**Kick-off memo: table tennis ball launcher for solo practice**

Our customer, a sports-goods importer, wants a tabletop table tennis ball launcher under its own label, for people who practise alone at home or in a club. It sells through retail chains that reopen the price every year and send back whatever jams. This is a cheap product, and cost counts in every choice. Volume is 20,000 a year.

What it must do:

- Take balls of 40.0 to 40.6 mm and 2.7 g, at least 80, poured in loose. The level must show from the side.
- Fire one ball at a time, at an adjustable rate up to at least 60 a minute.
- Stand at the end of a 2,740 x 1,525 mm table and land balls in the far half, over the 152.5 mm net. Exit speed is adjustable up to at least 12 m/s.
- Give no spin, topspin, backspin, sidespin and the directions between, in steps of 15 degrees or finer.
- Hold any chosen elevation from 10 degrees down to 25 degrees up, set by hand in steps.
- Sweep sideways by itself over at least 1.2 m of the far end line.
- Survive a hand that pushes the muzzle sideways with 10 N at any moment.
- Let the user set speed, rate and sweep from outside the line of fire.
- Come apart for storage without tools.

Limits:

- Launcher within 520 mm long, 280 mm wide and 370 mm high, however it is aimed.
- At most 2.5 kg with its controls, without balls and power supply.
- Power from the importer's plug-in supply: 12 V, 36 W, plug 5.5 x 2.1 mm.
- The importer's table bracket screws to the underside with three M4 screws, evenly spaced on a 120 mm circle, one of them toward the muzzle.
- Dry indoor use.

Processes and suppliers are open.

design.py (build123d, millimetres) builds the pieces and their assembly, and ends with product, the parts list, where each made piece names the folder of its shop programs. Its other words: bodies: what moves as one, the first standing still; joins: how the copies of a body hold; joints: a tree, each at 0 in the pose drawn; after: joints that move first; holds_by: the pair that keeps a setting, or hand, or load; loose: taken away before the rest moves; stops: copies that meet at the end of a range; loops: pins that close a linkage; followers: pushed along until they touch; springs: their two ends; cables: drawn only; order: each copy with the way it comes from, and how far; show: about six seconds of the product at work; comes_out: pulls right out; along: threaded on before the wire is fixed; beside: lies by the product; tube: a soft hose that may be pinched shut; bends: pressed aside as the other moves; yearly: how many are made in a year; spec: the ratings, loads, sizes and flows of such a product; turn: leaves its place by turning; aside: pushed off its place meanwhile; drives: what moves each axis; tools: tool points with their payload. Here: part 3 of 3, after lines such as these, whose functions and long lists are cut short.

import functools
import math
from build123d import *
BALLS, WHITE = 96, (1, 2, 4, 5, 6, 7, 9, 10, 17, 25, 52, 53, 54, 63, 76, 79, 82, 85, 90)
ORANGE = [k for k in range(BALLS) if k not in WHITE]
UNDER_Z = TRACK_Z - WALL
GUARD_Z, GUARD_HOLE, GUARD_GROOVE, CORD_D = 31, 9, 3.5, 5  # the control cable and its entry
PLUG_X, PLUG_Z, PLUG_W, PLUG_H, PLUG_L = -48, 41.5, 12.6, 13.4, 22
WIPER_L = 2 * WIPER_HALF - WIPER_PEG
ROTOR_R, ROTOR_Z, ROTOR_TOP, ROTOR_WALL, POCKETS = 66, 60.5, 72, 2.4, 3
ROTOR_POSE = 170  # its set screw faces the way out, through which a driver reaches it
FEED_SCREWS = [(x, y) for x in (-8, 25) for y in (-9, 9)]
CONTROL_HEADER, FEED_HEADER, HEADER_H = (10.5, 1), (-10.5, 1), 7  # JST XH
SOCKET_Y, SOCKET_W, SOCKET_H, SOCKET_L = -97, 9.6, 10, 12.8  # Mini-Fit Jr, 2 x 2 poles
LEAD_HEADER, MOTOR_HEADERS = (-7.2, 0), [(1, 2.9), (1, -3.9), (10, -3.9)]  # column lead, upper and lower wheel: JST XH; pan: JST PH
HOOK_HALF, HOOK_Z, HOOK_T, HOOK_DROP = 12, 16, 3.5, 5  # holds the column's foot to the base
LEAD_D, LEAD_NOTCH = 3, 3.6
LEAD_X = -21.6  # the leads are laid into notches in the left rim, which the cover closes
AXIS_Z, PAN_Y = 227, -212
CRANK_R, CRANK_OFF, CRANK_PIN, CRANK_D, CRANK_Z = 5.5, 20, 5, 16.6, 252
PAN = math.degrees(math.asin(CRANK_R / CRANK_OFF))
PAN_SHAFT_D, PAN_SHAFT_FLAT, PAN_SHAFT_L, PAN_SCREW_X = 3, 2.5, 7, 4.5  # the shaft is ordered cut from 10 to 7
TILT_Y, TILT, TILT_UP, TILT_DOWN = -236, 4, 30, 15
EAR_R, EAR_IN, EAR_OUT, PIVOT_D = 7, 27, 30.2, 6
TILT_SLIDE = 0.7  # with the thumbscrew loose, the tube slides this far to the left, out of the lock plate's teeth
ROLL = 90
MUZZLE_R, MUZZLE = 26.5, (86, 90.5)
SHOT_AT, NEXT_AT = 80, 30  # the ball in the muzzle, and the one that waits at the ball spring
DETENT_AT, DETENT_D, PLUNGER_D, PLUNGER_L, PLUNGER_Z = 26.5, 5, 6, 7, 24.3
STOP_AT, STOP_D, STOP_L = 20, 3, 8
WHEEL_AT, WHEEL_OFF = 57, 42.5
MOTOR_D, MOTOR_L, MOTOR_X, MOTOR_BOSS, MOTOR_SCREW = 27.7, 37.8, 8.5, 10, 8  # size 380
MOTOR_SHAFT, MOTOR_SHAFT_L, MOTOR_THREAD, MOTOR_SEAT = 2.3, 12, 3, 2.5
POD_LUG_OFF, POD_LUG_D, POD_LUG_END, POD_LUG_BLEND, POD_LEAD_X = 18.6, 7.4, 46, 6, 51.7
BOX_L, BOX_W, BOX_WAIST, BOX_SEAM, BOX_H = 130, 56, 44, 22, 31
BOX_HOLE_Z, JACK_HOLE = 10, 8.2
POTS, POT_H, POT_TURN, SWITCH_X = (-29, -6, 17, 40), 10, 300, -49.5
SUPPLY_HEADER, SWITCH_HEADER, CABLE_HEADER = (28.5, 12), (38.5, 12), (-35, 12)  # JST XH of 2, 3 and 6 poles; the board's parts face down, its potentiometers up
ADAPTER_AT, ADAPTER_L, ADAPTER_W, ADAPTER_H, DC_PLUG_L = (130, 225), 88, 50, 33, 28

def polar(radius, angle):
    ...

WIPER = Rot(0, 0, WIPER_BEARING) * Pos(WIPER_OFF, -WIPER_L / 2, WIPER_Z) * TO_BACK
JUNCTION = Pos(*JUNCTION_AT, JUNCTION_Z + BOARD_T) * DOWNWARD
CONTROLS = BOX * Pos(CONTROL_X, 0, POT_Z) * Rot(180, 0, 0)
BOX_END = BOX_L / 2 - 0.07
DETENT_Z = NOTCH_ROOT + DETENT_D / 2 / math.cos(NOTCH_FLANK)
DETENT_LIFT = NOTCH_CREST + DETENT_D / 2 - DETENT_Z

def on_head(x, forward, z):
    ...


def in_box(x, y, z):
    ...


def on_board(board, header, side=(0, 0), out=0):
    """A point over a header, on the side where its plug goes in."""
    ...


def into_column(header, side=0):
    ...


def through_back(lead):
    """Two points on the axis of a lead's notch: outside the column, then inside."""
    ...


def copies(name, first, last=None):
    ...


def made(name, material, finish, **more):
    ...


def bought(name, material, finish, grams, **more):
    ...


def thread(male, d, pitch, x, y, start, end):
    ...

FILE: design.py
def cable(d, *runs, finish="black rubber"):
    """Runs are a body followed by its points; the cable passes each point on its way from the last to the next."""
    points = [(run[0], Vector(*point)) for run in runs for point in run[1:]]
    ways = [((b - p).normalized() if b != p else Vector()) + ((p - a).normalized() if a != p else Vector())
            for (_, a), (_, p), (_, b) in zip(points[:1] + points, points, points[1:] + points[-1:])]
    return {"d": d, "finish": finish, "through": [[body, list(p), list(way.normalized())] for (body, p), way in zip(points, ways)]}


def put(names, way, travel):
    return {"put": names if isinstance(names, list) else [names], "from": way, "travel": travel}


def group(name, first, *steps):
    return {"group": name, "steps": [{"put": first if isinstance(first, list) else [first]}, *steps]}


UP, DOWN, RIGHT, LEFT, FRONT, BACK = [0, 0, 1], [0, 0, -1], [1, 0, 0], [-1, 0, 0], [0, -1, 0], [0, 1, 0]
BARREL = [0, -math.cos(math.radians(TILT)), math.sin(math.radians(TILT))]
CROWN = [0, BARREL[2], -BARREL[1]]
BLACK, SATIN = "#17171a plastic", "#232327 plastic"
FEED_MOTOR = "worm gear motor 4632, 12 V, 30 rpm, 0.5 N m, 6 mm D shaft"
PAN_GEAR_MOTOR = "micro metal gear motor N20, 12 V, 30 rpm, 0.06 N m, shaft 3 x 7"
WHEEL_MOTOR = "small brushed DC motor 380, 12 V, 16500 rpm, 0.01 N m"
POT = "PCB potentiometer 9 mm, 10k linear, M7 bush, 6 mm D shaft"
PLUNGER = "smooth spring plunger 6 x 7, ball 5, stroke 1.6, 6 to 12 N"
WHEELS = {"upper wheel": 1, "lower wheel": 2}
WIRE_D, POLES = 1.6, [(1, "red rubber"), (-1, "black rubber")]
LOOSE = 450  # degrees of the thumbscrew that free the tilt
KNOBS = ["upper speed", "lower speed", "feed rate", "sweep rate"]
BALL_NAMES = dict(zip([*ORANGE, *WHITE], copies("Orange ball", 2, len(ORANGE) + 1) + copies("White ball", len(WHITE))))


def half_head(n, outside, inside):
    """One head shell is fitted with its motor, wheel and pod. Bush and hub are pressed on against the shaft's rear end."""
    return [
        group(f"wheel {n}", f"Wheel hub-{n}", put(f"Tyre-{n}", inside, 12)),
        group(f"motor {n}", [f"Wheel motor-{n}", f"Wheel motor shaft-{n}"], put(f"Wheel bush-{n}", inside, 12)),
        group(f"half {n}", f"Head shell-{n}",
              put(f"@motor {n}", outside, 45),
              put(copies("Wheel motor screw", 2 * n - 1, 2 * n), inside, 15),
              put(f"@wheel {n}", inside, 15),
              put(f"Lead stop-{n}", outside, 10),
              put(f"Pod cap-{n}", outside, 25),
              put(copies("Pod screw", 2 * n - 1, 2 * n), outside, 25),
              put(copies("Head nut", 2 * n - 1, 2 * n), outside, 20))]


product = {
    "name": "Two-wheel table tennis ball launcher",
    "yearly": 20000,
    "pieces": {
        **made("Base", "ABS", BLACK), **made("Bottom cover", "ABS", BLACK), **made("Deck", "ABS", BLACK),
        **made("Bowl", "PC", "#5e4a3c clear plastic"),
        **made("Feed rotor", "ABS", BLACK), **made("Deflector", "acetal (POM)", BLACK),
        **made("Stirring spring", "stainless steel 304", "stainless steel"), **made("Wiper spring", "stainless steel 304", "stainless steel"),
        **made("Junction board", "FR4", "green plastic"),
        **made("Column front", "ABS", SATIN), **made("Column back", "ABS", SATIN), **made("Column board", "FR4", "green plastic"),
        **made("Right cover", "ABS", SATIN), **made("Left cover", "ABS", SATIN),
        **made("Label", "PET", "#b9bac4 plastic"),
        **made("Pan plate", "acetal (POM)", BLACK), **made("Pan crank", "acetal (POM)", "white plastic"), **made("Pan hub", "PA6", "white plastic"),
        **made("Yoke", "PC", "clear"), **made("Tilt tube", "PC", "clear"), **made("Lock plate", "PC", "clear"),
        **made("Ball spring", "stainless spring steel 301", "stainless steel", flexible=True),
        **made("Tilt thumbscrew", "brass C360", "brass"), **made("Tilt pivot", "cold-heading steel C10C", "zinc steel"),
        **made("Head shell", "ABS", SATIN), **made("Pod cap", "ABS", SATIN), **made("Spin ring", "PC", BLACK),
        **made("Wheel bush", "brass C360", "brass"), **made("Wheel hub", "PA6", "white plastic"), **made("Tyre", "foam", "orange plastic"),
        **made("Control tray", "ABS", SATIN), **made("Control lid", "ABS", SATIN), **made("Control board", "FR4", "green plastic"),
        "Deck screw": {"bought": "TAPPING 2.9x13"},
        **{name: {"bought": "TAPPING 2.9x9.5"} for name in ("Rotor screw", "Deflector screw", "Board screw", "Pan plate screw", "Box screw")},
        "Cover screw": {"bought": "TAPPING 2.9x9.5", "finish": "blackened steel"},
        "Pod screw": {"bought": "TAPPING 2.2x9.5", "finish": "blackened steel"},
        "Head screw": {"bought": "ISO7045 M3x8", "finish": "blackened steel"},
        "Head nut": {"bought": "ISO4032 M3", "finish": "blackened steel"},
        "Feed motor screw": {"bought": "ISO7045 M3x8"},
        "Feed motor washer": {"bought": "ISO7089 M3"},
        "Wheel motor screw": {"bought": "ISO7045 M2.5x5"},
        "Pan motor screw": {"bought": "ISO7045 M1.6x4"},
        "Bracket insert": {"bought": "INSERT M4x6"},
        "Deck insert": {"bought": "INSERT M4x6"},
        "Tube insert": {"bought": "INSERT M4x5"},
        "Foot": {"bought": "FOOT 12x1.5"},
        "Detent plunger": bought(PLUNGER, "stainless steel", "stainless steel", 0.6),
        "Detent ball": bought(PLUNGER, "stainless steel", "stainless steel", 0.5),
        "Stop pin": {"bought": "ISO2338 3x8"},
        "Main switch": {"bought": "SWITCH rocker"},
        "Power jack": {"bought": "JACK 5.5x2.1"},
        "Jack nut": {"bought": "ISO4035 M8x1"},
        "Lead stop": bought("crimp ring for 3 mm cable, 5.4 x 2.5", "aluminium", "aluminium", 0.1),
        "Column thumbscrew": bought("knurled thumb screw M4 x 8, head 9.5 x 8", "brass", "nickel", 5.5, threads=[thread(True, 4, 0.7, 0, 0, 0, -8)]),
        "Feed motor": bought(FEED_MOTOR, "zinc alloy", "zinc alloy", 147, threads=[thread(False, 3, 0.5, x, y, 0, -5) for x, y in FEED_SCREWS]),
        "Feed motor shaft": bought(FEED_MOTOR, "steel", "steel", 8.6),
        "Pan motor": bought(PAN_GEAR_MOTOR, "steel", "zinc steel", 8.5, threads=[thread(False, 1.6, 0.35, side * PAN_SCREW_X, 0, 0, -2.2) for side in (-1, 1)]),
        "Pan motor shaft": bought(PAN_GEAR_MOTOR, "steel", "steel", 0.6),
        "Wheel motor": bought(WHEEL_MOTOR, "steel", "zinc steel", 69.1, threads=[thread(False, 2.5, 0.45, side * MOTOR_SCREW, 0, 0, -MOTOR_THREAD) for side in (-1, 1)]),
        "Wheel motor shaft": bought(WHEEL_MOTOR, "steel", "steel", 1.6),
        "Potentiometer": bought(POT, "zinc steel", "zinc steel", 3.4, threads=[thread(True, 7, 0.75, 0, 0, POT_H + 0.5, POT_H + 5)]),
        "Potentiometer shaft": bought(POT, "aluminium", "aluminium", 1.1),
        "Potentiometer nut": bought(POT, "nickel brass", "nickel", 0.7, threads=[thread(False, 7, 0.75, 0, 0, 0, 2)]),
        "Knob": bought("control knob for shaft 6 mm D, 15 x 16, black", "ABS", "matt black plastic", 1.9),
        "Column socket": bought("Mini-Fit Jr right-angle board socket, 2 x 2 poles, 9 A", "PA6", "black plastic", 1.8),
        "Column plug": bought("Mini-Fit Jr moulded cable plug with latch, 2 x 2 poles, 9 A", "PVC", "black plastic", 5),
        "Cord guard": bought("ribbed slide-in cord grip with strain relief, slot 9, cord 5", "rubber", "black rubber", 1.3),
        "Power plug": bought("DC plug 5.5 x 2.1 on the adapter's lead", "PVC", "black plastic", 5),
        "Adapter": bought("plug-in power supply 100-240 V to 12 V, 3 A, 36 W, fused, double insulated", "PC", "black plastic", 190),
        **{name: bought("table tennis ball 40 mm", "ABS", "#ff9a14 plastic", 2.7, prop=True) for name in ("Orange ball", "Next ball")},
        "White ball": bought("table tennis ball 40 mm, white", "ABS", "white plastic", 2.7, prop=True),
    },
    "bodies": {
        "base": ["Base-1"],
        "rotor": ["Feed rotor-1", "Rotor screw-1", "Feed motor shaft-1", "Stirring spring-1", *BALL_NAMES.values()],
        "crank": ["Pan crank-1", "Pan hub-1", "Pan motor shaft-1"],
        "yoke": ["Yoke-1", "Lock plate-1"],
        "tube": ["Tilt tube-1", *copies("Tube insert", 2), "Ball spring-1", "Tilt pivot-1", "Next ball-1"],
        "thumbscrew": ["Tilt thumbscrew-1"],
        "head": [*copies("Head shell", 2), *copies("Head screw", 4), *copies("Head nut", 4), "Detent plunger-1", "Stop pin-1", "Spin ring-1",
                 *copies("Wheel motor", 2), *copies("Wheel motor screw", 4), *copies("Pod cap", 2), *copies("Pod screw", 4), *copies("Lead stop", 2)],
        "detent": ["Detent ball-1"],
        "ball": ["Orange ball-1"],
        **{wheel: [f"Tyre-{n}", f"Wheel hub-{n}", f"Wheel bush-{n}", f"Wheel motor shaft-{n}"] for wheel, n in WHEELS.items()},
        **{name: [f"Knob-{n}", f"Potentiometer shaft-{n}"] for n, name in enumerate(KNOBS, 1)},
    },
    "joins": [
        ["Bowl-1", "Deck-1", "rests"],
        # The knurled inserts are melted in with a hot tip, not pressed cold
        *[[insert, "Bottom cover-1", "press"] for insert in copies("Bracket insert", 3)],
        *[[insert, "Deck-1", "press"] for insert in copies("Deck insert", 2)],
        *[[insert, "Tilt tube-1", "press"] for insert in copies("Tube insert", 2)],
        *[[pad, "Bottom cover-1", "glue"] for pad in copies("Foot", 4)],
        ["Foot-5", "Column front-1", "glue"], ["Label-1", "Column front-1", "glue"], ["Ball spring-1", "Tilt tube-1", "glue"],
        *[[f"Head nut-{k}", f"Head shell-{(k + 1) // 2}", "press"] for k in range(1, 5)],
        *[["Spin ring-1", half, "glue"] for half in copies("Head shell", 2)],
        ["Feed rotor-1", "Feed motor shaft-1", "press"], ["Pan hub-1", "Pan motor shaft-1", "press"],
        ["Stirring spring-1", "Feed rotor-1", "glue"],
        *[[f"{a}-{n}", f"{b}-{n}", how] for n in WHEELS.values()
          for a, b, how in (("Wheel bush", "Wheel motor shaft", "press"), ("Wheel hub", "Wheel bush", "press"), ("Tyre", "Wheel hub", "overmould"))],
        ["Power plug-1", "Power jack-1", "press"],  # its sprung contacts hold it
        ["Column socket-1", "Junction board-1", "solder"],
        ["Column plug-1", "Column socket-1", "snap"], ["Main switch-1", "Control lid-1", "snap"],
        *[[body, "Control board-1", "solder"] for body in copies("Potentiometer", 4)],
        *[[f"Knob-{n}", f"Potentiometer shaft-{n}", "press"] for n in range(1, 5)],
    ],
    "joints": [
        {"name": "feed", "type": "hinge", "on": "base", "moves": "rotor", "at": [0, 0, ROTOR_Z], "axis": UP},
        {"name": "pan crank", "type": "hinge", "on": "base", "moves": "crank", "at": [0, PAN_Y + CRANK_OFF, CRANK_Z], "axis": UP},
        {"name": "pan", "type": "hinge", "on": "base", "moves": "yoke", "at": [0, PAN_Y, AXIS_Z], "axis": UP, "range": [-PAN, PAN]},
        {"name": "tilt", "type": "turn-slide", "on": "yoke", "moves": "tube", "at": on_head(0, 0, 0), "axis": LEFT,
         "range": {"slide": [0, TILT_SLIDE], "turn": [-TILT_DOWN - TILT, TILT_UP - TILT]},
         "after": {"tilt clamp": LOOSE, "tilt.slide": TILT_SLIDE}, "holds_by": ["Lock plate-1", "Tilt tube-1"]},
        {"name": "tilt clamp", "type": "screw", "on": "tube", "moves": "thumbscrew", "at": on_head(EAR_OUT, 0, 0), "axis": RIGHT, "pitch": 0.7,
         "range": [0, 7 * 360], "comes_out": True},
        {"name": "roll", "type": "hinge", "on": "tube", "moves": "head", "at": on_head(0, STOP_AT, 0), "axis": BARREL, "range": [-ROLL, ROLL],
         "holds_by": ["Detent ball-1", "Tilt tube-1"]},
        {"name": "detent", "type": "slide", "on": "head", "moves": "detent", "at": on_head(0, DETENT_AT, DETENT_Z), "axis": CROWN, "range": [0, DETENT_LIFT]},
        {"name": "upper wheel", "type": "hinge", "on": "head", "moves": "upper wheel", "at": on_head(0, WHEEL_AT, WHEEL_OFF), "axis": LEFT},
        {"name": "lower wheel", "type": "hinge", "on": "head", "moves": "lower wheel", "at": on_head(0, WHEEL_AT, -WHEEL_OFF), "axis": RIGHT},
        {"name": "shot", "type": "slide", "on": "head", "moves": "ball", "at": on_head(0, SHOT_AT, 0), "axis": BARREL, "range": [0, 150], "loose": True},
        *[{"name": name, "type": "hinge", "on": "base", "moves": name, "at": in_box(x, 0, BOX_H), "axis": DOWN, "range": [-POT_TURN / 2, POT_TURN / 2],
           "holds_by": [f"Potentiometer shaft-{n}", f"Potentiometer-{n}"]} for n, (name, x) in enumerate(zip(KNOBS, POTS), 1)],
    ],
    "loops": [{"between": ["yoke", "crank"], "type": "slot", "at": [0, PAN_Y + CRANK_OFF + CRANK_R, CRANK_Z - 1.5], "axis": UP, "along": BACK}],
    "stops": [
        *[{"joint": "tilt.turn", "at": end, "between": ["Tilt tube-1", "Yoke-1"]} for end in (-TILT_DOWN - TILT, TILT_UP - TILT)],
        *[{"joint": "roll", "at": end, "between": ["Stop pin-1", "Tilt tube-1"]} for end in (-ROLL, ROLL)],
    ],
    "bends": [["Ball spring-1", "Next ball-1"]],
    "springs": [{"copy": "Wiper spring-1", "from": ["base", list(WIPER.position)], "to": ["base", list((WIPER * Pos(0, 0, WIPER_L)).position)]}],
    "followers": [{"joint": "detent", "between": ["Detent ball-1", "Tilt tube-1"], "toward": -1}],
    # The peaks of the feed and the wheels are what the control board's current limits let through; the pan's is its slip clutch
    "drives": [
        {"joint": "feed", "by": ["Feed motor-1", "Feed motor shaft-1"], "rated": 0.5, "peak": 0.75, "speed": 140},
        {"joint": "pan crank", "by": ["Pan motor-1", "Pan motor shaft-1"], "rated": 0.06, "peak": 0.12, "speed": 180},
        *[{"joint": wheel, "by": [f"Wheel motor-{n}", f"Wheel motor shaft-{n}"], "rated": 0.007, "peak": 0.0075, "speed": 96000} for wheel, n in WHEELS.items()],
    ],
    "tools": [{"on": "Head shell-1", "at": on_head(0, MUZZLE[1], 0), "payload_kg": 0.0027}],
    "beside": ["Adapter-1"],
    # One rail: 12 V, 3 A from the adapter, through the jack and the main switch, which stops all motors, to the control board's
    # resettable fuse and polarity guard. A regulator on that board gives 5 V, 15 mA to the 20 kHz ramp, the gates and the four potentiometers.
    # There is no program: comparators turn each knob's voltage into the duty of a low-side MOSFET, and turn it down when its shunt sees too much.
    # The six-core control cable carries the plus on two cores and pins, and the four returns, to the junction board:
    #   upper and lower wheel, 0.4 A each between balls, limited to 1.1 A at speed and 0.75 A (under 1 W) when blocked:
    #     column plug, four-core column lead, column board, outside lead to each pod
    #   pan, 0.1 A, and 0.2 A if it stalled: column plug, column lead, column board, inside lead
    #   feed, 0.3 A, limited to 0.45 A (0.75 N m), and held off while the wheels are switched off: inside lead from the junction board
    # Both wheels and the feed at their limits and a stalled pan take 2.85 A. There are no brakes, encoders or fans.
    # Each lead comes with its JST plug, and with its ring or guard, and is laid in sideways. On each board a plug fits one header only,
    # but for the two wheels' leads, which are one part with one pin-out.
    "cables": [
        cable(3.5, ["base", (ADAPTER_AT[0] + ADAPTER_L / 2 + 14, ADAPTER_AT[1], BOX_HOLE_Z), in_box(97, 65, 9), in_box(116, 54, 5), in_box(119, 28, 4),
                    in_box(113, 5, 8), in_box(100, 0, BOX_HOLE_Z), in_box(BOX_END + 2 + DC_PLUG_L, 0, BOX_HOLE_Z)]),
        *[cable(WIRE_D, ["base", in_box(BOX_END - 13, -2 * side, BOX_HOLE_Z), in_box(45, 1 - 1.2 * side, 8), in_box(37 + side, -5, 7), on_board(CONTROLS, SUPPLY_HEADER, (side, 0))],
                finish=colour) for side, colour in POLES],
        *[cable(WIRE_D, ["base", on_board(CONTROLS, SWITCH_HEADER, (2 * side, 0)), in_box(38, side - 12, 5), in_box(28, side - 9, 4), in_box(-30, side, 4), in_box(-42, 2 * side, 5.5),
                         in_box(SWITCH_X, 3.5 * side, BOX_H - 17.1)], finish="red rubber") for side, _ in POLES],
        cable(CORD_D, ["base", on_board(CONTROLS, CABLE_HEADER), in_box(-39, -5, 7.5), in_box(-53, 0, 9.7), in_box(-60, 0, BOX_HOLE_Z), in_box(-81, 0, BOX_HOLE_Z),
                       in_box(-87, 0, BOX_HOLE_Z), (3, 152, 13), (-2, 128, 26), (0, 110, GUARD_Z), (0, 102, GUARD_Z), (0, 79, GUARD_Z), (0, 70, GUARD_Z), (-25, 35, 22), (-48, -20, 14),
                       (-56, -60, 13), (-58, -77, 21), on_board(JUNCTION, CONTROL_HEADER, out=6), on_board(JUNCTION, CONTROL_HEADER)]),
        *[cable(WIRE_D, ["base", on_board(JUNCTION, FEED_HEADER, (0, side)), on_board(JUNCTION, FEED_HEADER, (0, side), 10), (-26, side - 68, 18), (10, side - 38, 15),
                         (58, side - 28, 14), (76, 7 * side - 8, 16), (70, 8 * side, UNDER_Z - 13)], finish=colour) for side, colour in POLES],
        cable(LEAD_D, ["base", (PLUG_X, SOCKET_Y - PLUG_L, PLUG_Z), (PLUG_X, -128, 39), (-45, -137, 30), (-36, -150, 32), (-32, -167, 57), (-32, -170, 82), (-32, -159, 108),
                       (-32, -143, 126), (-36, -126, 135), (-35, -115, 124), (-26, -120, 111), *through_back(2), (LEAD_X, -145, 107), (LEAD_X, -151.8, 109.8), (LEAD_X, -154.6, 116.6),
                       (LEAD_X, -154.6, 122), (LEAD_X, -154.6, 166), (LEAD_X, -154.8, 173), (LEAD_X, -158.6, 182), (LEAD_X, -162.8, 192), (-20, -162.5, 206), (-17.5, -161.5, 218), (-17.5, -164, 230),
                       into_column(LEAD_HEADER)]),
        cable(LEAD_D, ["head", on_head(-POD_LEAD_X, WHEEL_AT, 9 - WHEEL_OFF), on_head(-POD_LEAD_X, WHEEL_AT, -26), on_head(-POD_LEAD_X, WHEEL_AT, -21)],
              ["yoke", (-46, -277, 231), (-39, -262, 242), (-26, -240, 255), (0, -234, 259), (30, -230, 257)],
              ["base", (39, -208, 243), (38, -175, 232), (28, -143, 247), (0, -135, 253), (-36, -135, 246), (-51, -133, 228), (-44, -131, 212), (-29, -134, 213),
               *through_back(0), (LEAD_X, -164, 221), (LEAD_X, -169, 236), (-19, -170.7, 245), into_column(MOTOR_HEADERS[1])]),
        cable(LEAD_D, ["head", on_head(POD_LEAD_X, WHEEL_AT, WHEEL_OFF - 9), on_head(POD_LEAD_X, WHEEL_AT, 27), on_head(POD_LEAD_X, WHEEL_AT, 23), on_head(POD_LEAD_X - 5, WHEEL_AT - 9, 12)],
              ["base", (42, -266, 205), (40, -238, 178), (38, -200, 180), (35, -160, 205), (26, -137, 226), (-8, -133, 232), *through_back(1), (LEAD_X, -162.5, 234.8),
               (-19.5, -165, 243), into_column(MOTOR_HEADERS[0])]),
        *[cable(1.2, ["head", on_head(half * POD_LEAD_X, WHEEL_AT + 0.7 * side, half * (WHEEL_OFF - 9)), on_head(half * POD_LEAD_X, WHEEL_AT + 4 * side, half * (WHEEL_OFF - 4)),
                      on_head(half * (POD_LEAD_X - 1), WHEEL_AT + 9 * side, half * (WHEEL_OFF - 1))], finish=colour) for half in (1, -1) for side, colour in POLES],

        *[cable(1, ["base", (4 * side, PAN_Y + CRANK_OFF, 285), (2 * side - 3, 1.5 * side - 186, 284), (-11, side - 180, 279), (-16, side - 174, 270),
                    into_column(MOTOR_HEADERS[2], 0.8 * side)], finish=colour) for side, colour in POLES],
    ],
    "order": [
        {"put": ["Base-1"]},
        put(["Feed motor-1", "Feed motor shaft-1"], DOWN, 55),
        put(copies("Feed motor washer", 4), UP, 50),
        put(copies("Feed motor screw", 4), UP, 50),
        group("junction", "Junction board-1", put("Column socket-1", DOWN, 15)),
        put("@junction", UP, 50),
        put(copies("Board screw", 2), UP, 50),
        put("Cord guard-1", DOWN, 40),
        group("feeder", "Feed rotor-1", put("Stirring spring-1", UP, 15)),
        put("Deflector-1", UP, 45),
        put(copies("Deflector screw", 2), DOWN, 50),
        put("@feeder", UP, 45),
        put("Rotor screw-1", [*polar(1, ROTOR_POSE + 90), 0], 105),
        group("deck", "Deck-1", put(copies("Deck insert", 2), UP, 20), put("Wiper spring-1", DOWN, 50)),
        put("@deck", UP, 130),
        group("bottom", "Bottom cover-1", put(copies("Bracket insert", 3), DOWN, 10), put(copies("Foot", 4), DOWN, 5)),
        put("@bottom", DOWN, 45),
        put(copies("Deck screw", 4), DOWN, 55),
        *half_head(1, RIGHT, LEFT),
        *half_head(2, LEFT, RIGHT),
        group("tube", "Tilt tube-1", put("Tube insert-1", RIGHT, 10), put("Tube insert-2", LEFT, 10),
              {"put": ["Ball spring-1"], "path": [[-4, 0, 0], [12 * k for k in BARREL]]}),
        group("head", "@half 1", put(["Detent plunger-1", "Detent ball-1"], LEFT, 30), put("Stop pin-1", LEFT, 30),
              {**put("@tube", LEFT, 60), "aside": {"Detent ball-1": [k * (DETENT_LIFT + 0.05) for k in CROWN]}},
              put("@half 2", LEFT, 45), put(copies("Head screw", 1, 2), RIGHT, 25), put(copies("Head screw", 3, 4), LEFT, 25), put("Spin ring-1", BARREL, 10),
              put("Lock plate-1", RIGHT, 5)),
        group("pan drive", "Pan plate-1", put(["Pan motor-1", "Pan motor shaft-1"], UP, 12), put(copies("Pan motor screw", 2), DOWN, 12), put("Pan hub-1", DOWN, 10),
              put("Pan crank-1", DOWN, 10), put("Yoke-1", DOWN, 10)),
        group("back", "Column back-1", put("Column board-1", LEFT, 25), put("Board screw-3", LEFT, 25)),
        # The right cover is the chassis: both frames are screwed to it before anything goes between them
        group("column", "Right cover-1", put("Column front-1", LEFT, 60), put(copies("Cover screw", 5, 8), RIGHT, 20), put("@back", LEFT, 60), put(copies("Cover screw", 4), RIGHT, 20),
              put("@pan drive", LEFT, 60), put("Pan plate screw-1", LEFT, 25), put("@head", FRONT, 25), put("Tilt pivot-1", LEFT, 12), put("Tilt thumbscrew-1", RIGHT, 12),
              put(copies("Lead stop", 3, 5), LEFT, 25), put("Left cover-1", LEFT, 40), put(copies("Cover screw", 9, 16), LEFT, 20),
              put("Label-1", FRONT, 10), put("Foot-5", DOWN, 5)),
        {"put": ["@column"], "path": [[0, 0, HOOK_DROP + 0.3], [0, -30, 0]]},
        put(copies("Column thumbscrew", 2), UP, 15),
        put("Column plug-1", FRONT, 20),
        put("Bowl-1", UP, 200),
        group("controls", "Control board-1", put(copies("Potentiometer", 4) + copies("Potentiometer shaft", 4), UP, 10)),
        group("lid", "Control lid-1", put("@controls", DOWN, 30), put(copies("Potentiometer nut", 4), UP, 15), put(copies("Knob", 4), UP, 15), put("Main switch-1", UP, 22)),
        group("control box", "Control tray-1", put("Power jack-1", RIGHT, 18), put("Jack nut-1", LEFT, 12), put("Cord guard-2", UP, 20),
              put("@lid", UP, 20), put(copies("Box screw", 4), DOWN, 35), put("Power plug-1", RIGHT, 15)),
        put("@control box", UP, 60),
        put("Adapter-1", UP, 60),
        put("Next ball-1", BARREL, 90),
        put("Orange ball-1", BARREL, 40),
        *[put(BALL_NAMES[k], UP, 200) for k in range(BALLS)],
    ],
    "show": [
        {"move": {"tilt clamp": LOOSE}, "seconds": 0.4},
        {"move": {"tilt.slide": TILT_SLIDE}, "seconds": 0.1},
        {"move": {"tilt.turn": 15, "roll": 60}, "seconds": 0.9},
        {"move": {"tilt.turn": 0, "roll": 0}, "seconds": 0.9},
        {"move": {"tilt.slide": 0}, "seconds": 0.1},
        {"move": {"tilt clamp": 0, **{name: 100 for name in KNOBS}}, "seconds": 0.5},
        {"move": {"shot": 150, "feed": 40, "upper wheel": 720, "lower wheel": 540}, "seconds": 0.4, "steady": True},
        {"move": {"feed": 480, "pan crank": 360, "upper wheel": 5760, "lower wheel": 4320}, "seconds": 3, "steady": True},
    ],
    "spec": {"grams": 2100, "volts": 12, "watts": 36},
}
